**Kick-off: prosthetic leg test rig**

A university prosthetics laboratory needs a gait simulator: a free-standing rig whose machine leg, with powered hip and knee, walks a prosthetic foot on a treadmill. It will compare feet without a volunteer. The first rig must be walking this academic year; we expect two a year. Students will change feet and gait programs every week.

- **Foot:** 2 kg with its ankle, on four M6 screws in a 36 mm square. Toe-out must be adjustable.
- **Leg:** hip to knee 400 to 500 mm, knee to mounting face 300 to 400 mm. With the leg straight, the face can be set anywhere from 200 to 370 mm over the floor.
- **Motion:** hip 50 degrees forward and 25 back, at 180 degrees/s; knee 0 to 100 degrees, at 320 degrees/s. The hip bobs ±25 mm twice a stride, at one stride a second, and moves vertically at up to 400 mm/s.
- **Load:** 1,200 N at the mounting face for 60 % of each stride, thigh upright, knee bent up to 15 degrees. It acts straight up or along the shin.
- **Records:** lifting force and both joint angles. A small camera with a 1/4-20 thread sits outside the upper rear corner.
- **Treadmill:** up to 1,100 mm wide, rolled in from the front.
- **Room:** 2.4 x 2.0 m of floor, 2.5 m of height, no anchors, 400 kg at most. The frame arrives in parts through a 900 x 2,000 mm door.
- **Supply:** one 230 V, 16 A socket, 3,000 W. Dry laboratory, IP20.
- **Safety:** the leg is held when power fails. One stop has a fixed place, and another goes with the operator up to 4 m away, to ISO 13850.

We build special machines. We have milling, turning, welding, sheet metal and electrical assembly in house, and regular suppliers for castings, mouldings, printing, grinding, gears, heat treatment, coating and circuit boards.

## Design

**What 1,200 N does to a leg**

I start with a thigh of 445 mm and a shank of 345 mm, near the middle of both bands. With the knee bent 15 degrees and the thigh upright, the foot face lies 345 x sin 15 = 89 mm behind the knee. A push straight up then asks 1,200 x 0.089 = 107 Nm of knee and hip alike. A push along the shin spares the knee but passes 445 x sin 15 = 115 mm from the hip: 138 Nm. Since stance is 60 % of a stride, 107 Nm heats the knee motor like a steady 107 x √0.6 = 83 Nm.

**Standing over a treadmill**

One column beside the treadmill would leave three sides open. But the leg hangs in the middle, about 710 mm from such a column, so 1,200 N puts 852 Nm into its top. An 80 x 80 x 4 tube 1,572 mm high would tilt 0.0054 rad there, and the leg would move almost 4 mm before the arm itself bends. A portal of the same tube carries the lift between two cross rails. With 800 N on each, a 1,340 mm rail bends 0.16 mm. I take the portal: 1,550 long, 1,500 wide and 1,700 mm high, with a 10 mm steel deck over its front end.

The floor rails run 505 mm further forward. At 60 degrees the foot face reaches 397 mm in front of the posts, and the front pads stand at 460 mm. The front has no floor cross rail, so the treadmill rolls in. Between the bolt heads of the inner gussets 1,304 mm is free.

At two rigs a year nothing is tooled. S235 tube is sawn and drilled in a jig; gussets and braces are cut by laser, and the braces bent. The rails are welded into a floor frame and a top frame, and the posts are bolted between them. Threaded sleeves welded through the tubes keep the M12 bolts from crushing the 4 mm walls.

**Pressing the foot down**

Carriage and leg weigh about 46 kg by estimate, or 450 N. To press 1,200 N the lift adds 750 N. Bobbing ±25 mm at 2 Hz asks 46 x 3.9 = 180 N more, so 930 N, before the drive's own inertia.

A toothed belt on a 40 mm pulley would suit the speed, but the 1,300 N that I want in hand is 26 Nm there, and a 2.39 Nm servo would need a gearbox of eleven to one. A 16 x 16 ball screw needs only a small belt stage. Driven directly it gives 2.39 x 2π / 0.016 x 0.87 = 816 N, which is too little. With pulleys of 20 and 32 teeth it gives 1,300 N at 500 mm/s.

Two 30 mm hardened rods, 300 mm apart, guide the carriage. Each runs in two ball bushes whose middles are 185 mm apart. The push along the shin has a level part of 311 N, which acts at the knee, at most 1.35 m under the upper bushes: 311 x 1.35 / 0.185 / 2 = 1,130 N on each lower bush, rated at 5,500 N.

The push tube must not become a third guide. It meets the head through the load cell and a steel flexure with an 8 mm neck, and it passes the nose bush with 1 mm clear all round. The neck bends both ways at each stride, by an estimated 230 MPa, so it is 42CrMo4 tempered to 32 HRC.

The rig isn't anchored, and I estimate that about 2,500 N under the foot of the upright leg would lift it. A drive that pressed with 1,600 N would make 2,050 N with the leg's weight, and leave a factor of only 1.2. Its downward force is therefore limited to 1,200 N: the 930 N of a stride, and about 200 N that I estimate for the drive's own inertia. With the leg's weight that makes 1,650 N. It leaves a factor of 1.5 on an estimate, and less when the foot pushes further forward, so the limit is to be tested with the foot forward.

**A strong hip, a light knee**

For the hip I compare a worm with a strain wave unit. An 80:1 worm at perhaps 50 % efficiency needs 138 / 40 = 3.5 Nm, and its motor stands out beside the leg. A size 32 strain wave unit of 100:1 needs 2 Nm, and takes a flat frameless motor on its own axis. With 2.4 Nm at 70 % it gives 168 Nm. It all fits in a housing 140 mm wide, apart from the last 2 mm of the output end, which carries the thigh. The unit's own bearing carries one thigh plate, and a 6808 bearing on a hollow stub the other.

The same reducer at the knee would hang 4.4 kg at 445 mm from the hip, without its motor: 0.87 kg m². I put a ball screw drive of about 3.9 kg in the thigh, on trunnions 221 mm from the hip, which makes about 0.19 kg m². Its motor sits directly on a 16 x 5 screw and pulls with 2 x 2π / 0.005 x 0.9 = 2,260 N on a 55 mm crank. At 15 degrees the working arm is 42 mm, so the knee has 95 Nm against the 83 Nm of stance alone. The arm shrinks to 29 mm on the straight knee, where an upright push asks little.

The thigh is two 12 mm plates of 6061 on two milled webs. Dowels put the bearings in line. The plates are cut by laser, and each has its hip and knee seats and reamed holes cut in one set-up. Head and housing walls are milled from 6061; the knee block, with fork and crank in one piece, is 7075. Most round pieces are turned. Covers and shank shell are sintered from PA12, which needs no mould.

The pylon is standard 30 mm tube with a 2 mm wall. At the mouth of the upper clamp it sees 311 N x 238 mm / 1,155 mm³ = 64 MPa of bending.

**Power, cables and stops**

The control box stands on the deck. A 48 V supply feeds hip and knee, whose drives sit in the leg, so only two cables go to the carriage. They hang in a wide loop past one post. The knee's cable goes on through the 32 mm bore of the hip stub, where it only twists.

A stop station sits on a post at 1,200 mm, and a pendant has a 5 m lead. Either makes all drives brake under power; 0.3 s later a safety relay takes their torque off. Spring brakes hold hip and knee: 2 Nm x 100 = 200 Nm at the hip, and 5,000 N at the knee screw. The lift servo has its own brake. Switches and padded stops end each axis.

**Assembly and service**

The frame is bolted up and squared, then deck, guides and cylinder go on. The leg is built on the bench: hip drive on its near cheek, housing, head, near thigh plate, webs, then the knee shaft with all that it carries, and the far plate and the covers last. It is lifted onto the rods, and turning the push tube by its flats screws the load cell onto the flexure. The hip drive's electronics come out with a rear hatch. The foot is screwed on from below, and a key reaches the toe-out clamp through a slot in the shell. Meanwhile 46 kg would hang over the hands by one brake, one belt and a thin neck, so a slotted aluminium prop carries them. The leg is raised to its upper switch, the prop is slipped round one rod, and the leg is lowered until the upper bumper rests on the prop and the prop on the guide housing. A recess at each end keeps it from slipping off. Otherwise it lies on the deck, under an M6 screw that takes a 5 mm key.

**Against the memo**

- Foot interface and toe-out: met, with M6 on 36 mm and an adapter that turns in its clamp.
- Weekly changes: provided for feet; how students load gait programs has yet to be worked out.
- Leg lengths: met, 445 mm of 400 to 500 and 345 mm of 300 to 400.
- Face height: met, 165 to 417 mm between the switches; 200 to 370 mm with the bob needs 175 to 395.
- Hip: met, 60 degrees forward, 30 back, 200 degrees/s (asked: 50, 25, 180). Knee: met, 0 to 120 degrees, at least 365 degrees/s (asked: 100, 320).
- Vertical speed: met, 500 mm/s for 400.
- Load: met at the hip, 168 Nm against 138 Nm. Not shown at the knee, where the swing adds heat, nor at the lift, where 930 + 200 = 1,130 N by estimate comes within 6 % of its 1,200 N limit. The heat of a whole stride and the moving masses must be worked out; the flexure's life and the knee motor's temperature under its vented covers are to be tested.
- Records: met, by the load cell, an encoder on the knee and a multi-turn one on the hip's motor. Looking straight ahead, the camera would miss the leg, which is some 35 degrees to its side and well below, so it sits on a ball head that aims it at the knee. At 70 mm outside the frame the top gusset would hide the hip; at 112 mm the line of sight to the hip passes 50 mm below the gusset.
- Treadmill: met, 1,304 mm free for 1,100.
- Room: met without panels and gate, about 2.07 x 1.73 m and 2.27 m high, of 2.4 x 2.0 and 2.5 m; to be checked with them. The largest welded frame stands 1,500 mm high on edge for the door.
- Mass: 330 kg by estimate, which leaves 70 kg for panels and gate; to be weighed with them.
- IP20: met at the control box, whose air slots are 5 mm wide. The thigh is open at front and rear, and its covers have 14 mm vents, so on the leg the cases of motors and drives must themselves keep the 12.5 mm probe out; to be tested.
- First rig this year: open. No piece waits for tooling, but delivery of the bought parts is unchecked.
- Supply: not shown yet, and to be measured. Rated outputs add up to 750 + 2,000 + 75 = 2,825 W before losses, so all axes at full output would pass 3,000 W. A gait shouldn't ask that, but a program can. The drives of hip and knee are therefore limited to 18 A each, or 1,728 W together, and the lift's to its rated torque. With efficiencies of 90, 80 and 85 % by estimate, the socket gives 1,728 / 0.9 + 750 / 0.8 + 75 / 0.85 = 2,946 W. That is only 2 % under the limit, so the makers' efficiencies must bear it out, or the 18 A must come down. Hip and knee then keep their rated torque only up to about 85 % of full speed.
- Holding and stops: provided; the lift's brake and the stopping distance are to be tested. The pendant's 5 m lead covers the 4 m; for ISO 13850 the stop circuit's performance level is still to be calculated.

Some weak spots stay open. The slim rods let the foot give an estimated 11 mm under the shin load, and 15 to 16 mm under 350 N fore and aft. The laboratory must say whether feet can be compared like that; if not, the rods must be thicker. Past about 18 degrees of knee bend, an upright 1,200 N for 60 % of each stride is more than the knee motor can keep up. With the leg swung out, the hip holds an upright 1,200 N continuously only to 168 / 1,200 = 140 mm from its axis. And no guard covers the leg, so people must stay outside the frame while it runs. That isn't enough: fixed panels, transparent where the camera looks through, must close sides and rear, and a gate the front, with a switch that trips the safety relay and a lock that holds until the leg stands still. All must clear the swinging foot, the cable loop and the treadmill, within 2.4 x 2.0 m and 400 kg.

**A leg that still swings unfenced**

Guarding is missed. Where panels and gate stand, how the gate closes over the treadmill, and how its lock knows that the leg stands still have yet to be worked out. The model that follows has neither panels nor gate, and that holds up its release.

design.py (build123d, millimetres) builds the pieces and their assembly, and ends with product, the parts list, where each made piece names the folder of its shop programs. Its other words: bodies: what moves as one, the first standing still; joins: how the copies of a body hold; joints: a tree, each at 0 in the pose drawn; stops: copies that meet at the end of a range; loops: pins that close a linkage; couples: gears, screws, belts and cables; cables: drawn only; order: each copy with the way it comes from, and how far; show: about six seconds of the product at work; carries: the load of its use; yearly: how many are made in a year; spec: the ratings, loads, sizes and flows of such a product; drives: what moves each axis; tools: tool points with their payload; unit: two parts of one bought reducer or screw. Part 1 of 4:

FILE: design.py
"""Prosthetic leg test rig: a steel portal, a ball screw lift, and a leg with a driven hip and knee."""
import math
from typing import NamedTuple

from build123d import *


UP, DOWN = (0, 0, 1), (0, 0, -1)
PITCH = {3: 0.5, 4: 0.7, 5: 0.8, 6: 1, 8: 1.25, 10: 1.5, 12: 1.75}  # ISO 261 coarse threads
CORE = {3: 2.5, 4: 3.3, 5: 4.2, 6: 5, 8: 6.8, 10: 8.5, 12: 10.2}
LEAD_IN = 0.5  # chamfer on shaft ends, spigots and seats
PRESS = 0.03  # seats of dowels and outer rings are this much under size
DOWEL_D, DOWEL_L, DOWEL_IN = 6, 20, 12  # pressed into walls and webs, a close fit in cheeks and plates: they put the bearings in line
DOWEL_FIT = DOWEL_D + 0.03


class Holes(NamedTuple):
    """Equal holes that start at the given points and run along way."""
    at: list
    way: tuple
    d: float
    depth: float
    kind: str = "plain"  # plain, tap or ream
    blind: bool = False
    head: tuple = ()  # counterbore: diameter, depth
    sink: float = 0  # countersink diameter
    fine: float = 0  # pitch of a fine thread

    @property
    def pitch(self):
        return self.fine or PITCH[self.d]

    @property
    def core(self):
        return self.d - self.fine if self.fine else CORE[self.d]


def polar(r, angle, centre=(0, 0)):
    return centre[0] + r * math.cos(math.radians(angle)), centre[1] + r * math.sin(math.radians(angle))


def ring(pcd, count, z, start=0, centre=(0, 0)):
    return [(*polar(pcd / 2, start + 360 * k / count, centre), z) for k in range(count)]


def grid(xs, ys, z):
    return [(x, y, z) for x in xs for y in ys]


def on(points, z):
    return [(p[0], p[1], z) for p in points]


def both(v):
    return -v, v


def ears(size):
    """The mounting holes of a bought drive."""
    return grid(both(size[0] / 2 - 10), both(size[1] / 2 + 6), 0)


def sleeve_holes(points):
    """Through both walls of a tube, each with a chamfer for the weld that is dressed flush."""
    return [Holes([(x, s * HALF, z) for x, z in points], (0, -s, 0), SLEEVE_HOLE, WALL, sink=SLEEVE_HOLE + 5) for s in both(1)]


def nut_holes(points, way):
    """Through one wall of a tube, for flush M8 rivet nuts: the wall alone is too thin for a thread."""
    return Holes(points, way, NUT_HOLE, WALL, sink=NUT_HEAD)


# ---- Frame: x from the open front to the rear, y across ----
LENGTH, WIDTH, HEIGHT = 1550, 1500, 1700
TUBE, TUBE_R, FLOOR_TUBE = 80, 8, 40
WALL = 4
HALF = TUBE / 2
PAD_D, PAD_T = 60, 8
OUTRIGGER, RAIL_NOSE = 505, 35
CAP_T, CAP_INSET = 3, 2
FLOOR_TOP, RAIL_BOTTOM = PAD_T + FLOOR_TUBE, HEIGHT - TUBE
POST_L, CROSS_L = RAIL_BOTTOM - FLOOR_TOP, WIDTH - 2 * TUBE
SIDES = (HALF, WIDTH - HALF)
PLATE_T = 6  # gussets and braces
BRACE_W, BRACE_R, BRACE_GAUGE = 76, 8, 18
LONG_SLOPE, LONG_END, LONG_SCREW = 115, 220, 195  # from the inner corner of the frame
SHORT_SLOPE, SHORT_END, SHORT_SCREW = 80, 150, 128
BRACE_ANGLE = math.degrees(math.atan2(SHORT_SLOPE, LONG_SLOPE))
BOLT_PITCH, POST_TOP_BOLTS, POST_FOOT_BOLTS = 100, (35, 110), (85, 185)
TOP_BOLTS = [HALF + k * BOLT_PITCH for k in range(3)]
FOOT_BOLTS = TOP_BOLTS[:2]
BOLT_HOLE, SLEEVE_HOLE = 13.5, 20
NUT_HOLE, NUT_HEAD, NUT_L = 11, 14, 15
SLEEVE_OUT, SLEEVE_IN = [(SLEEVE_HOLE - 0.2, -HALF, HALF)], [(CORE[12], -HALF, HALF)]  # keeps the tube from being crushed
SLEEVE_TAPS = [Holes([(0, 0, s * HALF)], (0, 0, -s), 12, 26, "tap") for s in both(1)]
TOP_GUSSET = [(0, 0, 4), (0, -TUBE - SHORT_END, 4), (TUBE, -TUBE - SHORT_END, 4), (TUBE, -TUBE - SHORT_SLOPE, 6),
              (TUBE + LONG_SLOPE, -TUBE, 6), (TUBE + LONG_END, -TUBE, 4), (TUBE + LONG_END, 0, 4)]
TOP_GUSSET_HOLES = Holes(grid(TOP_BOLTS, [-HALF], PLATE_T) + grid([HALF], [-TUBE - z for z in POST_TOP_BOLTS], PLATE_T), DOWN, BOLT_HOLE, PLATE_T)
FOOT_GUSSET = [(0, 0, 4), (TUBE + SHORT_END, 0, 4), (TUBE + SHORT_END, FLOOR_TUBE, 4), (TUBE + SHORT_SLOPE, FLOOR_TUBE, 6),
               (TUBE, FLOOR_TUBE + LONG_SLOPE, 6), (TUBE, FLOOR_TUBE + LONG_END, 4), (0, FLOOR_TUBE + LONG_END, 4)]
FOOT_GUSSET_HOLES = Holes(grid(FOOT_BOLTS, [FLOOR_TUBE / 2], PLATE_T) + grid([HALF], [FLOOR_TUBE + z for z in POST_FOOT_BOLTS], PLATE_T), DOWN, BOLT_HOLE, PLATE_T)
BRACE_HOLES = [Holes(grid([LONG_SCREW], both(BRACE_GAUGE), PLATE_T), DOWN, 9, PLATE_T),
               Holes([(PLATE_T, y, SHORT_SCREW) for y in both(BRACE_GAUGE)], (-1, 0, 0), 9, PLATE_T)]

TOP_RAIL_SPAN, FLOOR_RAIL_SPAN = (CAP_T - RAIL_NOSE, LENGTH - CAP_T), (CAP_T - OUTRIGGER, LENGTH - CAP_T)
TOP_RAIL_SLEEVES = sleeve_holes([(x, 0) for x in TOP_BOLTS + [LENGTH - x for x in TOP_BOLTS]])
HOLDER_X = 425
TOP_RAIL_HOLES = [*TOP_RAIL_SLEEVES, nut_holes(grid([TUBE + LONG_SCREW, LENGTH - TUBE - LONG_SCREW], both(BRACE_GAUGE), -HALF) + [(HOLDER_X, 0, -HALF)], UP)]
FLOOR_RAIL_SLEEVES = sleeve_holes([(x, 0) for x in FOOT_BOLTS + [LENGTH - x for x in FOOT_BOLTS]])
PAD_X = (-460, 260, 1460)
FLOOR_RAIL_HOLES = [*FLOOR_RAIL_SLEEVES, nut_holes(grid(PAD_X, [0], -FLOOR_TUBE / 2), UP),
                    nut_holes(grid([-SHORT_SCREW, TUBE + SHORT_SCREW, LENGTH - TUBE - SHORT_SCREW], both(BRACE_GAUGE), FLOOR_TUBE / 2), DOWN)]
FLOOR_CROSS_HOLES = [Holes([(0, 0, -FLOOR_TUBE / 2)], UP, 6, WALL)]  # vent for welding
DECK_SCREW_Y = (-625, -375, -125, 125, 375, 625)
CROSS_RAIL_HOLES = [nut_holes(grid(DECK_SCREW_Y, [0], HALF), DOWN)]
CAMERA_SCREW_Y, CAMERA_DROP = (110, 160), 10
REAR_RAIL_HOLES = [nut_holes([(y - WIDTH / 2, -HALF, -CAMERA_DROP) for y in CAMERA_SCREW_Y], (0, 1, 0))]
POST_SLEEVES = sleeve_holes([(0, z) for z in (*POST_FOOT_BOLTS, *[POST_L - z for z in POST_TOP_BOLTS])])
REAR_POST_HOLES = [*POST_SLEEVES, nut_holes([(HALF, y, z) for y in both(BRACE_GAUGE) for z in (LONG_SCREW, POST_L - SHORT_SCREW)], (-1, 0, 0))]
STATION_W, STATION_L, STATION_T, STATION_Z, PENDANT_Z, BUTTON_Y = 68, 140, 50, 1200, 1000, 34  # stop buttons behind the far front post, at ISO 13850's height
MAGNET_D, MAGNET_T = 32, 4  # the pendant clings to the post until the operator takes it along
STATION_SCREWS = Holes([(s * 25, s * 61, STATION_T) for s in both(1)], DOWN, 5.5, STATION_T, head=(10, STATION_T - 5))
FRONT_POST_HOLES = REAR_POST_HOLES + [nut_holes([(-HALF, y, LONG_SCREW) for y in both(BRACE_GAUGE)], (1, 0, 0)),
                                      Holes([(-x, HALF, STATION_Z - FLOOR_TOP + y) for x, y, _ in STATION_SCREWS.at], (0, -1, 0), 5, WALL, "tap")]
BRACKET_T, BRACKET_H, BRACKET_SPAN, CAMERA_Y = 6, 76, (-140, 185), -112  # so far out that the top gusset doesn't hide the hip
BRACKET_WINDOW = [(-90, -20, 10), (-30, -20, 10), (-30, 20, 10), (-90, 20, 10)]
BALL_Z, BALL_SEAT, BALL_STUD, CAMERA_WAY = 22, 14, 6, (862, 1110, 1241)  # from the ball to the knee: across, down and forward
CAMERA_TILT = Plane((0, 0, BALL_Z), x_dir=(CAMERA_WAY[2], 0, -CAMERA_WAY[0]), z_dir=CAMERA_WAY).location * Pos(0, 0, BALL_SEAT)
BRACKET_HOLES, CAMERA_HOLE = Holes(grid(CAMERA_SCREW_Y, [0], BRACKET_T), DOWN, 9, BRACKET_T), Holes([(CAMERA_Y, 0, BRACKET_T)], DOWN, 6.6, BRACKET_T)

# ---- Deck and control box ----
DECK_L, DECK_T = 520, 10
DECK_TOP = HEIGHT + DECK_T
LIFT_X, MID_Y, GUIDE_Y = 265, WIDTH / 2, 150
BOX_X, BOX_Y, BOX_L, BOX_W, BOX_H, BOX_R = 266, 113, 500, 310, 112, 12
LID_H, LID_OVER, LATCH_X, HASP_X = 38, 12, 170, -60
BOX_WALL, BOX_BOSS, BOX_SCREWS = 3, 11, grid(both(165), (-18, 131), 0)
GUIDE_PCD, BARREL_PCD, SPIGOT_D, DECK_EARTH, PROP_AT = 80, 51, 42, (286, 400), (200, 1150)
DECK_SCREWS = Holes(grid((HALF, DECK_L - HALF), [MID_Y + y for y in DECK_SCREW_Y], DECK_T), DOWN, 9, DECK_T, sink=18)
DECK_HOLES = [DECK_SCREWS, Holes([p for y in both(GUIDE_Y) for p in ring(GUIDE_PCD, 4, DECK_T, 45, (LIFT_X, MID_Y + y))], DOWN, 8, DECK_T, "tap"),
              Holes([(BOX_X + x, BOX_Y + y, DECK_T) for x, y, _ in BOX_SCREWS] + [(*PROP_AT, DECK_T)], DOWN, 6, DECK_T, "tap"), Holes([(*DECK_EARTH, DECK_T)], DOWN, 4, DECK_T, "tap")]
NOTCH_W = 7  # the barrel's screws pass in notches

# ---- Lift: heights over the floor. A turned piece is a list of steps (diameter, from, to, and a thread's pitch) ----
HEAD_TOP, LIFT_DOWN, LIFT_UP = 1375, 40, 230
ROD_D, BUMPER_D, BUMPER_T = 30, 48, 20
STRIKE_D, STRIKE_T = 56, 4  # an M30 washer on each bumper meets the end of the guide housing
GUIDE_D, GUIDE_FLANGE_D, GUIDE_FLANGE_T, GUIDE_TOP = 58, 100, 12, 180
GUIDE_BOTTOM = HEAD_TOP + BUMPER_T + LIFT_UP - DECK_TOP
BUSH_D, BUSH_L, BUSH_SET, GROOVE_D, GROOVE_W = 47, 68, 6, 49.5, 1.85  # ISO 10285 ball bush, DIN 472 circlip
GUIDE_OUT = [(GUIDE_D, GUIDE_BOTTOM, 0), (GUIDE_FLANGE_D, 0, GUIDE_FLANGE_T), (GUIDE_D, GUIDE_FLANGE_T, GUIDE_TOP)]
GUIDE_IN = [(BUSH_D, GUIDE_BOTTOM, GUIDE_BOTTOM + BUSH_SET + BUSH_L), (38, GUIDE_BOTTOM + BUSH_SET + BUSH_L, GUIDE_TOP - BUSH_SET - BUSH_L),
            (BUSH_D, GUIDE_TOP - BUSH_SET - BUSH_L, GUIDE_TOP)]
GUIDE_GROOVES = (GUIDE_BOTTOM + BUSH_SET - GROOVE_W, GUIDE_TOP - BUSH_SET)
GUIDE_HOLES = Holes(ring(GUIDE_PCD, 4, GUIDE_FLANGE_T, 45), DOWN, 9, GUIDE_FLANGE_T)
ROD_SOCKET, ROD_SEAT = 20, ROD_D + 0.03
ROD_TOP = DECK_TOP + GUIDE_TOP + LIFT_DOWN + BUMPER_T
ROD_L = ROD_TOP - HEAD_TOP + ROD_SOCKET
ROD_OUT = [(ROD_D, 0, ROD_L)]
ROD_TAPS = [Holes([(0, 0, 0)], UP, 10, 22, "tap", True), Holes([(0, 0, ROD_L)], DOWN, 10, 22, "tap", True)]
ROD_CAP_T = 8
ROD_CAP_OUT, ROD_CAP_IN = [(BUMPER_D, 0, ROD_CAP_T)], [(11, 0, ROD_CAP_T)]
# While a foot is changed, the prop stands round one rod, between guide housing and upper strike washer. Otherwise it lies on the deck, on its flat
PROP_D, PROP_L, PROP_RECESS, PROP_SLOT, PROP_FLAT = 66, 240, 6, ROD_D + 2, 32
PROP_OUT = [(PROP_D, 0, PROP_L)]
PROP_IN = [(GUIDE_D + 1, 0, PROP_RECESS), (BUMPER_D, PROP_RECESS, PROP_L - PROP_RECESS), (GUIDE_D + 1, PROP_L - PROP_RECESS, PROP_L)]
PROP_HOLE = Holes([(-23, 0, PROP_L / 2)], (-1, 0, 0), 6.6, PROP_FLAT - 23, head=(11, 2))
NOSE_D, NOSE_L = 62, 50
# The nose bush stands clear of the push tube, which follows the head. It steadies the tube when the leg is off, and the barrel breathes through the gap
NOSE_BUSH_BORE, NOSE_BUSH_D, NOSE_BUSH_L, NOSE_BUSH_FLANGE = 32, 36, 16, (40, 2)
NOSE_OUT = [(NOSE_D, -NOSE_L, 0), (SPIGOT_D - 0.04, 0, DECK_T + 5)]
NOSE_IN = [(NOSE_BUSH_D, -NOSE_L, NOSE_BUSH_L - NOSE_L), (37, NOSE_BUSH_L - NOSE_L, DECK_T + 5)]
NOSE_HOLES = Holes(ring(BARREL_PCD, 4, -NOSE_L, 45), UP, 5.5, NOSE_L)
BARREL_D, BARREL_BORE, BARREL_L, BARREL_SEAT = 60, 40, 280, 7
BARREL_OUT = [(BARREL_D, 0, BARREL_L)]
BARREL_IN = [(SPIGOT_D, 0, BARREL_SEAT), (BARREL_BORE, BARREL_SEAT, BARREL_L - BARREL_SEAT), (SPIGOT_D, BARREL_L - BARREL_SEAT, BARREL_L)]
BARREL_SWITCHES = Holes([(BARREL_D / 2, 0, z) for z in (13, BARREL_L - 15)], (-1, 0, 0), 8, 11, "tap", fine=1)
BARREL_HOLES = [Holes(ring(BARREL_PCD, 4, 0, 45), UP, 5, 13, "tap", True), Holes(ring(BARREL_PCD, 4, BARREL_L, 45), DOWN, 5, 13, "tap", True), BARREL_SWITCHES]
LIFT_BEARING, THRUST_FLOOR = (12, 32, 10), 6  # a matched pair of 7201 angular contact bearings, back to back
RING_PROUD = 0.3  # the outer rings stand out of their seat, so that the belt case clamps them
THRUST_L = THRUST_FLOOR + 2 * LIFT_BEARING[2] - RING_PROUD
THRUST_OUT = [(SPIGOT_D - 0.04, -5, 0), (BARREL_D - 0.04, 0, THRUST_L)]
THRUST_IN = [(34, -5, 0), (26, 0, THRUST_FLOOR), (LIFT_BEARING[1], THRUST_FLOOR, THRUST_L)]  # the nut has 7 to spare; the bumpers give 5 at most
THRUST_HOLES = Holes(ring(BARREL_PCD, 4, THRUST_L, 45), DOWN, 5.5, THRUST_L)
SCREW_TOP = DECK_TOP + BARREL_L + THRUST_FLOOR
LIFT_SCREW_D, LIFT_LEAD, LIFT_THREAD_L, LIFT_NUT_D, LIFT_NUT_L, LIFT_NUT_Z = 16, 16, 338, 32, 36, 1717
SWITCH_L, SWITCH_REACH, NUT_SWITCH_GAP = 28, 12, 1.2  # the barrel switches are set to this gap from the nut, so that they also see the push tube as it sways
BARREL_SWITCH_REACH = (BARREL_D - LIFT_NUT_D) / 2 - NUT_SWITCH_GAP
SPACER_OUT, SPACER_IN = [(17.5, 0, 4)], [(12.1, 0, 4)]
SCREW_GUIDE_OUT, SCREW_GUIDE_IN = [(17.5, 0, 10)], [(10.1, 0, 10)]  # steadies the screw's end in the push tube
CELL_D, CELL_H, CELL_GAP, CELL_THREAD = 60, 18, 3, (12, 1.25)
PUSH_Z = HEAD_TOP + CELL_GAP + CELL_H
PUSH_L, PUSH_BORE = LIFT_NUT_Z - PUSH_Z, 18
PUSH_OUT, PUSH_FLATS, PUSH_FLAT_L = [(ROD_D, 0, PUSH_L)], 27, 12  # flats for a spanner
PUSH_IN = [(20, 0, 14, 1.5), (18.5, 14, 18), (PUSH_BORE, 18, PUSH_L - 19), (22.5, PUSH_L - 19, PUSH_L - 15), (24, PUSH_L - 15, PUSH_L, 1.5)]
BELT_PITCH, BELT_W, BELT_TEETH, SCREW_TEETH, MOTOR_TEETH = 5, 15, 80, 32, 20  # HTD 5M
BELT_FREE = BELT_TEETH - (SCREW_TEETH + MOTOR_TEETH) / 2
BELT_C = round(BELT_PITCH * (BELT_FREE + math.sqrt(BELT_FREE**2 - 2 * ((SCREW_TEETH - MOTOR_TEETH) / math.pi) ** 2)) / 4, 2)
CASE_Z = SCREW_TOP + 2 * LIFT_BEARING[2]
CASE_H, CASE_R, CASE_WALL, CASE_FLOOR, CASE_SKIRT, CASE_L = 46, 40, 8, 8, 3, 154  # the belt drops in between wall and pulley
CASE_SCREWS = Holes(ring(BARREL_PCD, 4, CASE_FLOOR, 45), DOWN, 5.5, CASE_FLOOR + CASE_SKIRT)
CASE_BORE, CASE_RIM = 26, CASE_R - CASE_WALL / 2
CASE_TAPS = Holes(grid((0, 75), both(CASE_RIM), CASE_H) + on([polar(CASE_RIM, a, (CASE_L, 0)) for a in both(30)], CASE_H), DOWN, 4, 11, "tap", True)
SERVO_W, SERVO_PILOT, SERVO_PCD, SERVO_L, SERVO_CAP = 80, 70, 90, 165, 30
MOTOR_PLATE_T, TENSION = 10, 3  # the plate slides in slots to tighten the belt
MOTOR_PLATE = [(-CASE_R, -CASE_R, CASE_R - 1), (BELT_C - 50, -CASE_R, 10), (BELT_C - 40, -42, 10), (CASE_L + CASE_R + 4, -42, 16),
               (CASE_L + CASE_R + 4, 42, 16), (BELT_C - 40, 42, 10), (BELT_C - 50, CASE_R, 10), (-CASE_R, CASE_R, CASE_R - 1)]
MOTOR_PLATE_TAPS = Holes(ring(SERVO_PCD, 4, MOTOR_PLATE_T, 45, (BELT_C, 0)), DOWN, 5, MOTOR_PLATE_T, "tap")
MOTOR_PLATE_SLOT = 4.5
BELT_H, PULLEY_SCREW = 32, 14
BELT_Z, SERVO_Z = CASE_Z + BELT_H, CASE_Z + CASE_H + MOTOR_PLATE_T
CASE_ACCESS = Holes([(-CASE_R, 0, BELT_H - PULLEY_SCREW)], (1, 0, 0), 6, CASE_WALL + 1)  # a driver reaches the pulley's set screw

# ---- Head: origin on the lift axis, in its top face ----
HEAD_L, HEAD_W, HEAD_H, HEAD_R = 220, 350, 80, 6
HEAD_ROOF, HEAD_WALL, HEAD_POCKET_R = 30, 8, 12
HOUSING_L, HOUSING_W, CHEEK_T, HIP_WALL_T = 200, 140, 12, 15
WALL_X, WALL_GAUGE = (HOUSING_L - HIP_WALL_T) / 2, 38
HEAD_SCREWS = Holes(grid(both(WALL_X), both(WALL_GAUGE), 0), DOWN, 9, HEAD_ROOF, head=(14, 9))
HEAD_DOWELS = Holes(grid(both(WALL_X), [0], 0), DOWN, DOWEL_FIT, HEAD_ROOF, "ream")
HEAD_RODS = Holes(grid([0], both(GUIDE_Y), 0), DOWN, 11, HEAD_ROOF)
HEAD_GLANDS = Holes([(60, -28, 0), (60, 22, 0), (-62, 20, 0)], DOWN, 16, HEAD_ROOF, "tap", fine=1.5)
# The head hangs on the load cell by a thin neck, which passes thrust but hardly any bending. Its origin is under the roof
FLEXURE_HRC, FLEXURE_PLAY = 32, 0.15  # the neck flexes both ways at each stride, so it is quenched and tempered
FLEXURE_D, FLEXURE_T, FLEXURE_PCD, FLEXURE_SEAT, FLEXURE_STUD = 60, 10, 46, 24, 13
NECK_D, NECK_R, NECK_SPAN, COLLAR_D, COLLAR_TOP, RELIEF = 8, 4, (3, 29), 20, HEAD_ROOF + CELL_GAP, (10, 2)  # RELIEF: diameter and width, under the thread
FLEXURE_OUT = [(FLEXURE_D, -FLEXURE_T, 0), (FLEXURE_SEAT - FLEXURE_PLAY, 0, NECK_SPAN[0]), (COLLAR_D, NECK_SPAN[0], COLLAR_TOP), (CELL_THREAD[0], COLLAR_TOP, COLLAR_TOP + FLEXURE_STUD)]
FLEXURE_SCREWS = Holes(ring(FLEXURE_PCD, 4, -FLEXURE_T, 45), UP, 6.6, FLEXURE_T)
HEAD_HOLES = [HEAD_SCREWS, HEAD_DOWELS, HEAD_RODS, HEAD_GLANDS, Holes(on(FLEXURE_SCREWS.at, -HEAD_ROOF), UP, 6, 17, "tap", True)]

# ---- Hip: origin on its axis, x to the rear, y up, z along the axis toward the drive side ----
HIP_BACK, HIP_DROP, HIP_R, CHIN = 22, 390, 78, 35  # CHIN: slope of the housing's lower front from upright
HIP_FRONT, HIP_TOP, CHEEK_IN = HIP_R - HOUSING_L, HIP_DROP - HEAD_ROOF, HOUSING_W / 2 - CHEEK_T
CHIN_Y = (-HIP_FRONT * math.cos(math.radians(CHIN)) - HIP_R) / math.sin(math.radians(CHIN))
HIP_WALL_Y, HIP_WALL_SCREWS, HIP_WALL_DOWELS = 45, (20, 130, 240), (75, 185)
HIP_WALL_L = HIP_TOP - HIP_WALL_Y
CHEEK_SCREWS, CHEEK_DOWELS = (grid([x - HIP_BACK for x in both(WALL_X)], [HIP_WALL_Y + y for y in ys], 0) for ys in (HIP_WALL_SCREWS, HIP_WALL_DOWELS))
# The thigh plates' top edges meet a padded pin in each cheek, 5 degrees past either end of the range
HIP_PIN_D, HIP_PIN_L, HIP_PAD_D, HIP_STOPS = 16, 26, 26, (-35.5, 65)
HIP_PIN = Holes([(*polar(95, 75), 0)], UP, HIP_PIN_D - PRESS, CHEEK_T, "ream")
REDUCER_D, REDUCER_FLANGE_D, REDUCER_FLANGE_T, REDUCER_PCD, REDUCER_DEPTH = 115, 147, 11, 132, 32.5  # size 32 strain wave unit
OUTPUT_Z, OUTPUT_D, OUTPUT_PCD, OUTPUT_PILOT, INPUT_Z, INPUT_D, INPUT_PCD, HIP_RATIO = 25, 97, 72, 49, -39.5, 54, 45, 100
REDUCER_Z, REDUCER_SEAT = CHEEK_IN - REDUCER_FLANGE_T, REDUCER_D + 0.03
NEAR_CHEEK_SCREWS = Holes(on(CHEEK_SCREWS, CHEEK_T), DOWN, 6.6, CHEEK_T, head=(11, 6.5))
NEAR_CHEEK_DOWELS = Holes(CHEEK_DOWELS, UP, DOWEL_FIT, DOWEL_L - DOWEL_IN + 0.5, "ream", True)
NEAR_CHEEK_HOLES = [NEAR_CHEEK_SCREWS, Holes(ring(REDUCER_PCD, 12, CHEEK_T), DOWN, 5, CHEEK_T, "tap")]
STUB_FLANGE_D, STUB_FLANGE_T, STUB_BORE, STUB_PCD, HIP_BEARING = 72, 6, 32, 58, (40, 52, 7)  # 6808 bearing
HIP_RANGE, HIP_SWITCH_R, CABLE_WAY = (-30, 60), 50, STUB_BORE + 10
HIP_SWITCH_PAST, KNEE_SWITCH_PAST = 6, 8  # degrees past the range: a switch sees its pin 4 mm before it is over it
TARGET_PROUD = 1  # the hip's pin stands out, so that the switches see it and not the cheek
FAR_CHEEK_SCREWS = Holes(CHEEK_SCREWS, UP, 6.6, CHEEK_T, head=(11, 6.5))
FAR_CHEEK_TARGET = Holes([(*polar(HIP_SWITCH_R, -90 - sum(HIP_RANGE) / 2), 0)], UP, 8 - PRESS, CHEEK_T, "ream")
FAR_CHEEK_HOLES = [FAR_CHEEK_SCREWS, Holes(CHEEK_DOWELS, UP, DOWEL_FIT, CHEEK_T, "ream"), Holes(ring(STUB_PCD, 4, 0, 45), UP, 4.5, CHEEK_T)]
GUARD_T, GUARD_R, GUARD_TOP, GUARD_SCREW_Y, GUARD_GAUGE = 1.5, 2, 68, 58, 25
GUARD_HOLES = [Holes([(x, GUARD_SCREW_Y, z) for z in both(GUARD_GAUGE)], (way, 0, 0), 5, GUARD_T) for x, way in ((HIP_FRONT - GUARD_T, 1), (HIP_R + GUARD_T, -1))]
HIP_DRIVER, HATCH_Y = (70, 100, 25), 150  # the drive sits on a hatch in the rear wall and comes out with it
HATCH_W, HATCH_L, HATCH_T, HATCH_R, HATCH_WAY = 108, 156, 4, 6, (78, 132, 10)
HATCH_SCREWS = Holes(grid(both(47), both(56), 0), UP, 4.5, HATCH_T)
HATCH_TAPS = Holes(on(ears(HIP_DRIVER), HATCH_T), DOWN, 4, HATCH_T, "tap")
WALL_DOWELS = [Holes([(s * CHEEK_IN, y, HIP_WALL_T / 2) for y in HIP_WALL_DOWELS], (-s, 0, 0), DOWEL_D - PRESS, DOWEL_IN + 2, "ream", True) for s in both(1)]
HIP_WALL_HOLES = [*[Holes([(s * CHEEK_IN, y, HIP_WALL_T / 2) for y in HIP_WALL_SCREWS], (-s, 0, 0), 6, 14, "tap", True) for s in both(1)], *WALL_DOWELS,
                  Holes([(x, HIP_WALL_L, HIP_WALL_T / 2) for x in both(WALL_GAUGE)], (0, -1, 0), 8, 18, "tap", True),
                  Holes([(0, HIP_WALL_L, HIP_WALL_T / 2)], (0, -1, 0), DOWEL_D - PRESS, DOWEL_IN + 2, "ream", True),
                  Holes(grid(both(GUARD_GAUGE), [GUARD_SCREW_Y - HIP_WALL_Y], 0), UP, 4, 8, "tap", True)]
HATCH_WALL_HOLES = [*HIP_WALL_HOLES, Holes([(x, HATCH_Y + y, 0) for x, y, _ in HATCH_SCREWS.at], UP, 4, 8, "tap", True)]
STATOR_D, STATOR_L, STATOR_BORE, STATOR_RIM, WINDING_H, ROTOR_BORE, STATOR_Z = 100, 15, 75, 2.5, 6, 62, -46
CAN_D, CAN_FLANGE_T, CAN_END, CAN_PCD = 122, 8, -75, 111
CAN_OUT = [(CAN_D, CAN_END, -CAN_FLANGE_T), (REDUCER_FLANGE_D, -CAN_FLANGE_T, 0)]
CAN_IN = [(STATOR_D + 0.06, CAN_END, STATOR_Z), (STATOR_D - 3.5, STATOR_Z, -34), (REDUCER_D, -34, 0)]
CAN_SCREWS = Holes(ring(REDUCER_PCD, 12, -CAN_FLANGE_T), UP, 5.5, CAN_FLANGE_T)
CAN_HOLES = [CAN_SCREWS, Holes(ring(CAN_PCD, 4, CAN_END, 45), UP, 4, 10, "tap", True)]
END_T, END_SPIGOT, BRAKE_D, BRAKE_L, BRAKE_PCD, ENCODER_PCD, LEAD_R = 5, 2, 70, 16, 60, 32, 42
ENCODER_D, ENCODER_T, ENCODER_PILOT, ENCODER_RING_D, ENCODER_RING_T, ENCODER_GAP = 42, 6, 16, 36, 3, 1  # reader and ring don't touch
END_OUT, END_IN = [(CAN_D, -END_T, 0), (STATOR_D, 0, END_SPIGOT)], [(ENCODER_PILOT, -END_T, END_SPIGOT)]
END_SCREWS = Holes(ring(CAN_PCD, 4, -END_T, 45), UP, 4.5, END_T)
END_LEADS = Holes([(*polar(LEAD_R, a), -END_T) for a in (25, 65, 120)], UP, 10, END_T + END_SPIGOT)
END_HOLES = [END_SCREWS, END_LEADS, Holes(ring(BRAKE_PCD, 3, -END_T, 90), UP, 4, END_T + END_SPIGOT, "tap"), Holes(ring(ENCODER_PCD, 2, -END_T), UP, 3, END_T + END_SPIGOT, "tap")]
HUB_END, HUB_SHAFT, HUB_TIP, HUB_FLAT, HUB_FLAT_L = CAN_END + END_SPIGOT + ENCODER_T + ENCODER_GAP + ENCODER_RING_T, 10, -95, 4, 16
HUB_OUT = [(HUB_SHAFT - 0.02, HUB_TIP, HUB_END), (ROTOR_BORE - 0.04, HUB_END, STATOR_Z + 2), (66, STATOR_Z + 2, INPUT_Z + 3)]
HUB_IN = [(INPUT_D, INPUT_Z, INPUT_Z + 3)]
HUB_SCREWS = Holes(ring(INPUT_PCD, 6, HUB_END), UP, 4.5, INPUT_Z - HUB_END, head=(8, INPUT_Z - HUB_END - 8))
THIGH_IN, THIGH_T, COVER_H = REDUCER_Z + OUTPUT_Z, 12, 36
THIGH_OUT = THIGH_IN + THIGH_T
FLOAT, STUB_GROOVE_D = 0.5, 37.5  # the far bearing floats between a shoulder and a DIN 471 circlip
STUB_GROOVE, STUB_SHOULDER = (HOUSING_W / 2 - THIGH_OUT + z for z in (-FLOAT - GROOVE_W, HIP_BEARING[2] + FLOAT))
STUB_END = -21
STUB_OUT = [(HIP_BEARING[0] - 0.01, STUB_END, STUB_SHOULDER), (43, STUB_SHOULDER, 0), (STUB_FLANGE_D - 0.04, 0, STUB_FLANGE_T)]
STUB_IN = [(STUB_BORE, STUB_END, STUB_FLANGE_T)]
STUB_TAPS = Holes(ring(STUB_PCD, 4, STUB_FLANGE_T, 45), DOWN, 4, STUB_FLANGE_T, "tap")
HIP_CAP_D, HIP_CAP_T = 36, 4
HIP_CAP_OUT = [(OUTPUT_PILOT - 0.04, -THIGH_T - 1.5, 0), (86, 0, HIP_CAP_T), (HIP_CAP_D, HIP_CAP_T, COVER_H + 8)]
HIP_CAP_IN = [(45.5, -THIGH_T - 1.5, -THIGH_T + 3)]
HIP_CAP_SCREWS = Holes(ring(OUTPUT_PCD, 12, HIP_CAP_T), DOWN, 5.5, HIP_CAP_T)

# ---- Thigh: the hip's coordinates ----
THIGH_L, THIGH_FRONT, THIGH_TOP = 445, -117, 48
THIGH = [(THIGH_FRONT, THIGH_TOP, 10), (THIGH_FRONT, -340, 20), (-35, -THIGH_L - 42, 30), (40, -THIGH_L - 42, 30), (HIP_R, -385, 20), (HIP_R, THIGH_TOP, 10)]
KNEE = (0, -THIGH_L)
WINDOWS, WINDOW_R = [(8, -150, 70, 110), (8, -312, 70, 110)], 12  # centre and size; air and cables pass
WEB_T, WEB_L, WEB_X, WEB_Y, WEB_PITCH, WEB_DOWEL_Y = 12, 150, (-106, 67), -215, 55, 40
WEB_SCREWS = grid(WEB_X, [WEB_Y + k * WEB_PITCH for k in (-1, 0, 1)], 0)
KNEE_DRIVER = (55, 80, 20)
WEB_DOWELS = [Holes([(s * THIGH_IN, y, WEB_T / 2) for y in both(WEB_DOWEL_Y)], (-s, 0, 0), DOWEL_D - PRESS, DOWEL_IN + 2, "ream", True) for s in both(1)]
WEB_HOLES = [*[Holes([(s * THIGH_IN, k * WEB_PITCH, WEB_T / 2) for k in (-1, 0, 1)], (-s, 0, 0), 5, 11, "tap", True) for s in both(1)], *WEB_DOWELS,
             Holes(on(ears(KNEE_DRIVER), WEB_T), DOWN, 4, 7, "tap", True)]
COVER_SCREWS = [(-105, 36), (66, 36), (-105, -110), (66, -110), (-105, -330), (66, -375)]
TRUNNION, PIVOT_D, PIVOT_SEAT = (-42, 228 - THIGH_L), 12, 14
BAR_R, BAR_ANGLE, BAR_D, KNEE_PAD_D, KNEE_PAD_SPAN, KNEE_STOPS = 63, 85, 20, 30, (11, 29), (-2, 125)  # a padded bar stops the knee block both ways
BAR_AT = polar(BAR_R, BAR_ANGLE, KNEE)
BAR_OUT = [(PIVOT_SEAT - 0.03, 1 - THIGH_OUT, -THIGH_IN), (BAR_D, -THIGH_IN, THIGH_IN), (PIVOT_SEAT - 0.03, THIGH_IN, THIGH_OUT - 1)]
KNEE_BEARING, KNEE_RANGE, KNEE_BENT, KNEE_SWITCH_R, READER_Y, READER_PITCH = (20, 37, 9), 120, 17, 32, 42.7, 28  # 6904 bearings
NEAR_WEB_SCREWS, FAR_WEB_SCREWS = Holes(on(WEB_SCREWS, THIGH_T), DOWN, 5.5, THIGH_T), Holes(WEB_SCREWS, UP, 5.5, THIGH_T)


def plate_seats(z, way):
    """The reamed holes of a thigh plate: for the webs' dowels, the trunnion's bush and the stop bar."""
    return [Holes(grid(WEB_X, [WEB_Y + y for y in both(WEB_DOWEL_Y)], z), way, DOWEL_FIT, THIGH_T, "ream"), Holes(on((TRUNNION, BAR_AT), z), way, PIVOT_SEAT, THIGH_T, "ream")]


NEAR_PLATE_HOLES = [NEAR_WEB_SCREWS, Holes(ring(OUTPUT_PCD, 12, THIGH_T), DOWN, 5.5, THIGH_T), *plate_seats(THIGH_T, DOWN),
                    Holes(on(COVER_SCREWS, THIGH_T), DOWN, 4, THIGH_T, "tap"), Holes(grid(both(READER_PITCH / 2), [READER_Y - THIGH_L], THIGH_T), DOWN, 3, THIGH_T, "tap")]
PLATE_SWITCHES = Holes([(*polar(HIP_SWITCH_R, a - 90), 0) for a in both((HIP_RANGE[1] - HIP_RANGE[0]) / 2 + HIP_SWITCH_PAST)]
                       + [(*polar(KNEE_SWITCH_R, a + 90, KNEE), 0) for a in both(KNEE_RANGE / 2 + KNEE_SWITCH_PAST)], UP, 8, THIGH_T, "tap", fine=1)
FAR_PLATE_HOLES = [FAR_WEB_SCREWS, *plate_seats(0, UP), PLATE_SWITCHES, Holes(on(COVER_SCREWS, 0), UP, 4, THIGH_T, "tap")]
HIP_SHOULDER, KNEE_SHOULDER = 48, 32
COVER_WALL, COVER_EDGE, BOSS_D, WELL_D, WELL_FLOOR = 3, 5, 15, 9, 5
RECESS, RECESS_DEEP = (-2, -12, 116, 76), 6
VENT_X, VENT_Y, VENT_L, VENT_W = 10, (-108, -152, -196), 50, 14

# ---- Knee: origin on its axis, the shank along -y. The drive has z along its screw, from its trunnions ----
SHANK_L, CRANK_R, BLOCK_T, BLOCK_BOTTOM, FORK_W, FORK_FLOOR = 345, 55, 56, -62, 24, -24
CRANK_ANGLE, HORN_X = 125, 48  # with the knee straight; the crank's arm is longer in stance than when folded
CRANK = polar(CRANK_R, CRANK_ANGLE)
BLOCK_X, ADAPTER_GAUGE, SHELL_SCREW_Y = 42, 36, -46  # prosthetic four-hole face: M6 on a 36 mm square
PAD_ANGLE = math.degrees(math.asin(KNEE_PAD_D / 2 / BAR_R))
STRAIGHT_FACE, FOLDED_FACE = BAR_ANGLE + PAD_ANGLE - KNEE_STOPS[0], BAR_ANGLE - PAD_ANGLE - KNEE_STOPS[1]  # two radial faces meet the pads
BLOCK = [(-BLOCK_T / 2, BLOCK_BOTTOM, 2), (BLOCK_X, BLOCK_BOTTOM, 2), (BLOCK_X, BLOCK_X * math.tan(math.radians(FOLDED_FACE)), 2), (*polar(36, FOLDED_FACE), 11),
         (BLOCK_X, -8, 14), (BLOCK_X, 14, 14), (14, BLOCK_X, 14), (*polar(38, STRAIGHT_FACE), 11), (*polar(72, STRAIGHT_FACE), 5), (-HORN_X, 64, 14), (-HORN_X, 20, 20)]
KNEE_TARGET = polar(KNEE_SWITCH_R, 90 - KNEE_RANGE / 2)
BLOCK_BORES = [Holes([(0, 0, BLOCK_T / 2)], DOWN, KNEE_BEARING[0], BLOCK_T, "ream"), Holes([(*CRANK, BLOCK_T / 2)], DOWN, PIVOT_D - PRESS, BLOCK_T, "ream")]
BLOCK_HOLES = [Holes([(*KNEE_TARGET, -BLOCK_T / 2)], UP, 8 - PRESS, (BLOCK_T - FORK_W) / 2, "ream"),
               Holes([(x, BLOCK_BOTTOM, z) for x in both(ADAPTER_GAUGE / 2) for z in both(ADAPTER_GAUGE / 2)], (0, 1, 0), 6, 14, "tap", True),
               *[Holes([(0, SHELL_SCREW_Y, s * BLOCK_T / 2)], (0, 0, -s), 4, 10, "tap", True) for s in both(1)]]
KNEE_HEAD_D, KNEE_SEAT, KNEE_RING_L = 25, THIGH_OUT - KNEE_BEARING[2], 14
KNEE_SHAFT_OUT = [(KNEE_BEARING[0] - 0.02, 1 - THIGH_OUT, THIGH_OUT), (KNEE_HEAD_D, THIGH_OUT, THIGH_OUT + COVER_H + 3)]
KNEE_SHAFT_TAP = Holes([(0, 0, 1 - THIGH_OUT)], UP, 8, 19, "tap", True)
KNEE_WASHER_OUT, KNEE_WASHER_IN = [(KNEE_HEAD_D, 0, 4)], [(9, 0, 4)]
SPACER_BORE = KNEE_BEARING[0] + 0.1
NEAR_SPACER_L, FAR_SPACER_L = KNEE_SEAT - KNEE_RING_L - BLOCK_T / 2, KNEE_SEAT - BLOCK_T / 2
ADAPTER_W, ADAPTER_T, ADAPTER_H, PYLON_D, PYLON_WALL = 50, 8, 45, 30, 2  # 30 mm prosthetic tube
PYLON_L = SHANK_L + BLOCK_BOTTOM - 2 * ADAPTER_T
SHELL = [(-30, 116, 100, 30), (-130, 120, 102, 34), (-SHANK_L + 1, 94, 88, 34)]  # height, depth, width, corner radius
SHELL_BACK, SHELL_END_R, SHELL_WALL = 8, 14, 3  # the calf stands out behind the pylon
SHELL_SCOOP = [(24, -25, 0), (34, -60, 8), (80, -60, 0), (80, -25, 0)]  # clears the stop bar and the rod when folded
FOOT_WINDOW, PINCH_X, PINCH_Z, KEY_SLOT = 67, 21, 36, (30, 10)  # the foot adapter turns for toe-out, and a key reaches its clamp from the far side
# A frameless motor sits on the ball screw itself, between the thrust bearings and a brake
DRIVE_W, DRIVE_R, DRIVE_TOP, DRIVE_BOTTOM, DRIVE_BEARING, DRIVE_SHOULDER, CHAMBER_Z = 96, 8, 66, -16, LIFT_BEARING, 26, 14
KNEE_STATOR_D, KNEE_STATOR_L, KNEE_STATOR_BORE, KNEE_ROTOR_BORE, KNEE_STATOR_Z, KNEE_BRAKE_L = 85, 23, 62, 52, 22, 26
CHAMBER_D, KNEE_STATOR_SEAT, BEARINGS_TOP = KNEE_STATOR_D - 3.5, KNEE_STATOR_D + 0.06, DRIVE_BOTTOM + 2 * DRIVE_BEARING[2]
FLANGE_T, FLANGE_SPIGOT, FLANGE_PILOT, FLANGE_GAUGE, DRIVE_COVER_W, DRIVE_COVER_T, DRIVE_COVER_R, DRIVE_COVER_GAUGE = 6, 2, KNEE_STATOR_D, 38, 48, 6, 6, 17
FLANGE_SCREWS = Holes(grid(both(FLANGE_GAUGE), both(FLANGE_GAUGE), FLANGE_T), DOWN, 5.5, FLANGE_T)
FLANGE_LEADS = Holes([(*polar(LEAD_R, a), FLANGE_T) for a in both(30)], DOWN, END_LEADS.d, FLANGE_T + FLANGE_SPIGOT)
FLANGE_TAPS = [Holes(ring(BRAKE_PCD, 3, FLANGE_T, -90), DOWN, 4, FLANGE_T + FLANGE_SPIGOT, "tap"), Holes(ring(ENCODER_PCD, 2, FLANGE_T), DOWN, 3, FLANGE_T + FLANGE_SPIGOT, "tap")]
DRIVE_COVER_SCREWS = Holes(grid(both(DRIVE_COVER_GAUGE), both(DRIVE_COVER_GAUGE), 0), UP, 5.5, DRIVE_COVER_T)
DRIVE_TOP_TAPS, DRIVE_BOTTOM_TAPS = Holes(on(FLANGE_SCREWS.at, DRIVE_TOP), DOWN, 5, 12, "tap", True), Holes(on(DRIVE_COVER_SCREWS.at, DRIVE_BOTTOM), UP, 5, 12, "tap", True)
DRIVE_RELIEFS = Holes(on(FLANGE_LEADS.at, DRIVE_TOP), DOWN, 12, 18, blind=True, head=(12, 18))  # room for the leads
TRUNNION_D, TRUNNION_IN, TRUNNION_L = 20, 22, THIGH_IN - DRIVE_W / 2 - 1.2
DRIVE_SIDE_HOLES = [Holes([(0, s * DRIVE_W / 2, 0)], (0, -s, 0), TRUNNION_D, TRUNNION_IN + 1, "ream", True) for s in both(1)]
TRUNNION_OUT = [(TRUNNION_D + 0.05, -TRUNNION_IN, 0), (26, 0, TRUNNION_L), (PIVOT_D - 0.02, TRUNNION_L, TRUNNION_L + THIGH_T - 1)]
KNEE_HUB_TOP, KNEE_NUT_SEAT, KNEE_KEY, KNEE_KEY_Z, KEYWAY_R = KNEE_STATOR_Z + KNEE_STATOR_L + 2, 35, (4, 20), 18, 7.8  # DIN 6885 key
KNEE_HUB_OUT = [(20, BEARINGS_TOP, CHAMBER_Z + 2), (56, CHAMBER_Z + 2, KNEE_STATOR_Z - 2), (KNEE_ROTOR_BORE - 0.04, KNEE_STATOR_Z - 2, KNEE_HUB_TOP)]
KNEE_HUB_IN = [(DRIVE_BEARING[0] + 0.02, BEARINGS_TOP, KNEE_NUT_SEAT), (30, KNEE_NUT_SEAT, KNEE_HUB_TOP)]
KNEE_SCREW_SHOULDER, KNEE_SCREW_TIP = DRIVE_TOP - FLANGE_SPIGOT - ENCODER_T - ENCODER_GAP - ENCODER_RING_T, DRIVE_TOP + FLANGE_T + HUB_FLAT_L - 1
KNEE_SCREW_D, KNEE_LEAD, KNEE_THREAD_L, KNEE_NUT_D, KNEE_NUT_L, KNEE_NOSE, KNEE_ROD_L, EYE_W, EYE_END = 16, 5, 144, 32, 30, (26, 12), 126, 18, 13
KNEE_ROD_OUT = [(22, -EYE_END, KNEE_ROD_L - 24), (KNEE_NUT_D, KNEE_ROD_L - 24, KNEE_ROD_L)]
KNEE_ROD_IN = [(KNEE_SCREW_D + 1, 16, KNEE_ROD_L - 19), (KNEE_NOSE[0] - 1.5, KNEE_ROD_L - 19, KNEE_ROD_L - 15), (KNEE_NOSE[0], KNEE_ROD_L - 15, KNEE_ROD_L, 1.5)]
KNEE_ROD_EYE = Holes([(0, EYE_W / 2, 0)], (0, -1, 0), PIVOT_SEAT, EYE_W, "ream")

# ---- Inside the control box, from the middle of its floor ----
PANEL_L, PANEL_W, PANEL_T, PANEL_R = 470, 280, 4, 8
PANEL_Z = BOX_BOSS + PANEL_T
POWER_AT, POWER_SIZE, POWER_SCREWS = (-110, 58), (240, 125, 65), grid(both(75), both(25), 0)
LOGIC_AT, LOGIC_SIZE, LOGIC_SCREWS = (3, -82), (97, 99, 30), grid([0], both(27.5), 0)
AMPLIFIER_AT, AMPLIFIER = (114, 55), (130, 160, 55)
RAIL_AT, DIN_L, DIN_SCREWS = (-140, -80), 184, grid(both(76), [0], 0)  # 35 mm top-hat rail, EN 60715
BREAKER_X, CONTACTOR_X, RELAY_X, TERMINALS_X, FUSES_X = -212, -170, -135, -107, -72
BOARD_AT, BOARD_L, BOARD_W, BOARD_T, BOARD_R, STANDOFF_H = (115, -82), 120, 90, 1.6, 3, 10
BOARD_HOLES = Holes(grid(both(BOARD_L / 2 - 5), both(BOARD_W / 2 - 5), BOARD_T), DOWN, 3.2, BOARD_T)
SOCKETS = {"supply": (-42, 38), "fan": (-30, 38), "drive": (0, 38), "lower": (22, 38), "upper": (38, 38),
           "stop": (-42, -38), "bus": (-26, -38), "camera": (-10, -38)}  # keyed sockets on the board
PANEL_EARTH, LUG_T, INLET_L, INLET_CUT, SWITCH_DEEP, SWITCH_H = (200, -52), 0.8, 48, (35.5, 32), 47, 38
POWER_TAPS, LOGIC_TAPS = Holes(POWER_SCREWS, UP, 4, 5), Holes(LOGIC_SCREWS, UP, 3, 5)
EAR_T = 2  # mounting ears of the bought drives


def moved(points, centre, turned=False):
    return [(centre[0] + (y if turned else x), centre[1] + (x if turned else y), PANEL_T) for x, y, _ in points]


PANEL_SCREWS = Holes(on(BOX_SCREWS, PANEL_T), DOWN, 6.6, PANEL_T)
PANEL_CUT = [PANEL_SCREWS, Holes(moved(POWER_SCREWS, POWER_AT), DOWN, 4.5, PANEL_T), Holes(moved(LOGIC_SCREWS, LOGIC_AT), DOWN, 3.4, PANEL_T)]
PANEL_TAPS = [Holes(moved(ears(AMPLIFIER), AMPLIFIER_AT, True) + moved(DIN_SCREWS, RAIL_AT) + on([PANEL_EARTH], PANEL_T), DOWN, 4, PANEL_T, "tap"),
              Holes(moved(BOARD_HOLES.at, BOARD_AT), DOWN, 3, PANEL_T, "tap")]
GLAND_X, GLAND_Z, FAN_X, FAN_Z, SWITCH_Y, INLET_Y, SIDE_Z = (20, 55, 100, 140, 200, -25), 84, -120, 66, 30, -82, 76
HINGE_Y, HINGE_D, HINGE_PIN, HASP_Y = BOX_W / 2 + LID_OVER + 6, 10, (4, 50), -BOX_W / 2 - LID_OVER - 7
ELBOW_X, ELBOW_Z, ELBOW_R, ELBOW_TILT = 120, 62, 34, 18


# ---- Features that several pieces share ----
LOW, HIGH = (Align.CENTER, Align.CENTER, Align.MIN), (Align.CENTER, Align.CENTER, Align.MAX)


def mouths(holes, inward=0):
    """A place at the mouth of each hole, with z pointing out of it."""
    way = Vector(holes.way)
    return [Plane(Vector(p) + way * inward, z_dir=-way).location for p in holes.at]


def drill(*sets):
    for holes in sets:
        with Locations(*mouths(holes, -1)):
            past = 1 if holes.blind else 1.5
            Cylinder(holes.d / 2, holes.depth + past, align=HIGH, mode=Mode.SUBTRACT)
            if holes.blind and holes.kind == "tap":
                Cylinder(holes.core / 2, holes.depth + 1 + 2 * holes.pitch, align=HIGH, mode=Mode.SUBTRACT)
            if holes.blind and holes.kind == "ream":
                Cylinder(holes.d / 2 - 0.1, holes.depth + 1.6, align=HIGH, mode=Mode.SUBTRACT)
            if holes.head:
                Cylinder(holes.head[0] / 2, holes.head[1] + 1, align=HIGH, mode=Mode.SUBTRACT)
            if holes.sink:
                Cone(1, holes.sink / 2 + 1, holes.sink / 2, align=HIGH, mode=Mode.SUBTRACT)


def pocket(d, z0, z1, at=(0, 0), lead=0):
    """A round seat from its mouth at z0 to z1, with a lead-in."""
    with Locations(Plane((*at, z0), z_dir=UP if z0 > z1 else DOWN)):
        Cylinder(d / 2, abs(z1 - z0), align=HIGH, mode=Mode.SUBTRACT)
        if lead:
            Cone(d / 2, d / 2 + lead, lead, align=HIGH, mode=Mode.SUBTRACT)


def outline(corners):
    """A polygon whose corners (x, y, radius) are rounded."""
    with BuildSketch() as sketch:
        Polygon(*[c[:2] for c in corners], align=None)
        for x, y, r in corners:
            if r:
                fillet(sketch.vertices().sort_by_distance((x, y, 0))[0], r)
    return sketch.sketch


def contour(steps, inside=False):
    """Radius and height along the steps of a turned piece, with a lead-in on each edge that stands out."""
    side, points = -1 if inside else 1, []
    for k, (d, z0, z1, *_) in enumerate(steps):
        for z, other, way in ((z0, k - 1, 1), (z1, k + 1, -1)):
            rise = side * (d - steps[other][0]) / 2 if 0 <= other < len(steps) else 9
            lead = LEAD_IN if rise >= 1 else 0
            points += [(d / 2 - side * lead, z), (d / 2, z + way * lead)][::way] if lead else [(d / 2, z)]
    return points


def half_section(outside, inside=()):
    """The half section of a turned piece; a bore that ends short of the piece is blind."""
    low, high = outside[0][1], outside[-1][2]
    bore = contour(inside, True)
    if not inside or inside[0][1] > low:
        bore = [(0, low)] + ([(0, inside[0][1]), (inside[0][0] / 2, inside[0][1])] + bore[2:] if inside else [(0, high)])
    with BuildSketch(Plane.XZ) as sketch:
        Polygon(*contour(outside), *bore[::-1], align=None)
    return sketch.sketch


def tube_section(plane, h):
    with BuildSketch(plane) as sketch:
        RectangleRounded(TUBE, h, TUBE_R)
        RectangleRounded(TUBE - 2 * WALL, h - 2 * WALL, TUBE_R - WALL, mode=Mode.SUBTRACT)
    return sketch.sketch


def rail(h, span, holes):
    with BuildPart() as piece:
        extrude(tube_section(Plane.YZ.offset(span[0]), h), span[1] - span[0])
        drill(*holes)
    return piece.part


def post(holes):
    with BuildPart() as piece:
        extrude(tube_section(Plane.XY, TUBE), POST_L)
        drill(*holes)
    return piece.part


def plate(length, width, thickness, radius, *holes):
    with BuildPart() as piece:
        with BuildSketch():
            RectangleRounded(length, width, radius)
        extrude(amount=thickness)
        drill(*holes)
    return piece.part


def turned(outside, inside=(), *holes):
    with BuildPart() as piece:
        revolve(half_section(outside, inside), Axis.Z)
        drill(*holes)
    return piece.part


# ---- Frame ----
def make_front_post():
    return post(FRONT_POST_HOLES)


def make_rear_post():
    return post(REAR_POST_HOLES)

def make_top_rail():
    return rail(TUBE, TOP_RAIL_SPAN, TOP_RAIL_HOLES)


def make_cross_rail():
    return rail(TUBE, both(CROSS_L / 2), CROSS_RAIL_HOLES)


def make_rear_rail():
    return rail(TUBE, both(CROSS_L / 2), REAR_RAIL_HOLES)


def make_floor_rail():
    return rail(FLOOR_TUBE, FLOOR_RAIL_SPAN, FLOOR_RAIL_HOLES)


def make_floor_cross_rail():
    return rail(FLOOR_TUBE, both(CROSS_L / 2), FLOOR_CROSS_HOLES)


def make_top_cap():
    return plate(TUBE - 2 * CAP_INSET, TUBE - 2 * CAP_INSET, CAP_T, TUBE_R - CAP_INSET)


def make_floor_cap():
    return plate(TUBE - 2 * CAP_INSET, FLOOR_TUBE - 2 * CAP_INSET, CAP_T, TUBE_R - CAP_INSET)


def make_sleeve():
    return turned(SLEEVE_OUT, SLEEVE_IN, *SLEEVE_TAPS)


def make_top_gusset():
    with BuildPart() as piece:
        extrude(outline(TOP_GUSSET), PLATE_T, dir=UP)
        drill(TOP_GUSSET_HOLES)
    return piece.part


def make_foot_gusset():
    with BuildPart() as piece:
        extrude(outline(FOOT_GUSSET), PLATE_T, dir=UP)
        drill(FOOT_GUSSET_HOLES)
    return piece.part


def make_brace():
    """A knee brace of bent plate; its long foot lies along x, its short foot along z."""
    long_knee, short_knee = (PLATE_T * math.tan(math.radians(a / 2)) for a in (BRACE_ANGLE, 90 - BRACE_ANGLE))
    edge = [(LONG_END, 0, 0), (LONG_END, PLATE_T, 0), (LONG_SLOPE + long_knee, PLATE_T, BRACE_R), (PLATE_T, SHORT_SLOPE + short_knee, BRACE_R),
            (PLATE_T, SHORT_END, 0), (0, SHORT_END, 0), (0, SHORT_SLOPE, BRACE_R + PLATE_T), (LONG_SLOPE, 0, BRACE_R + PLATE_T)]
    with BuildPart() as piece:
        extrude(Plane.XZ * outline(edge), BRACE_W / 2, both=True)
        drill(*BRACE_HOLES)
    return piece.part


def deck_blank():
    with BuildSketch() as sketch:
        with Locations((DECK_L / 2, WIDTH / 2)):
            RectangleRounded(DECK_L, WIDTH, 6)
        with Locations(*[(LIFT_X, MID_Y + y) for y in both(GUIDE_Y)]):
            Circle(GUIDE_D / 2 + 0.5, mode=Mode.SUBTRACT)
        with Locations((LIFT_X, MID_Y)):
            Circle(SPIGOT_D / 2 + 0.5, mode=Mode.SUBTRACT)
            for angle in both(45):
                SlotCenterToCenter(BARREL_PCD, NOTCH_W, rotation=angle, mode=Mode.SUBTRACT)
    return sketch.sketch


def make_deck():
    with BuildPart() as piece:
        extrude(deck_blank(), DECK_T)
        drill(*DECK_HOLES)
    return piece.part


def make_camera_bracket():
    tip, root = BRACKET_SPAN
    with BuildPart() as piece:
        extrude(outline([(tip, -BRACKET_H / 2, 18), (root, -BRACKET_H / 2, 6), (root, BRACKET_H / 2, 6), (tip, BRACKET_H / 2, 18)]), BRACKET_T, dir=UP)
        extrude(outline(BRACKET_WINDOW), BRACKET_T, dir=UP, mode=Mode.SUBTRACT)
        drill(BRACKET_HOLES, CAMERA_HOLE)
    return piece.part


# ---- Lift ----
def make_guide_housing():
    with BuildPart() as piece:
        revolve(half_section(GUIDE_OUT, GUIDE_IN), Axis.Z)
        for z in GUIDE_GROOVES:
            pocket(GROOVE_D, z, z + GROOVE_W)
        drill(GUIDE_HOLES)
    return piece.part


def make_guide_rod():
    return turned(ROD_OUT, (), *ROD_TAPS)


def make_rod_cap():
    return turned(ROD_CAP_OUT, ROD_CAP_IN)


def make_lift_prop():
    with BuildPart() as piece:
        revolve(half_section(PROP_OUT, PROP_IN), Axis.Z)
        Box(PROP_D, PROP_SLOT, PROP_L, align=(Align.MIN, Align.CENTER, Align.MIN), mode=Mode.SUBTRACT)
        with Locations((-PROP_FLAT, 0, 0)):
            Box(PROP_D, PROP_D, PROP_L, align=(Align.MAX, Align.CENTER, Align.MIN), mode=Mode.SUBTRACT)
        drill(PROP_HOLE)
    return piece.part


def make_nose():
    return turned(NOSE_OUT, NOSE_IN, NOSE_HOLES)


def make_barrel():
    return turned(BARREL_OUT, BARREL_IN, *BARREL_HOLES)


def make_thrust_housing():
    return turned(THRUST_OUT, THRUST_IN, THRUST_HOLES)


def make_screw_spacer():
    return turned(SPACER_OUT, SPACER_IN)


def make_screw_guide():
    return turned(SCREW_GUIDE_OUT, SCREW_GUIDE_IN)
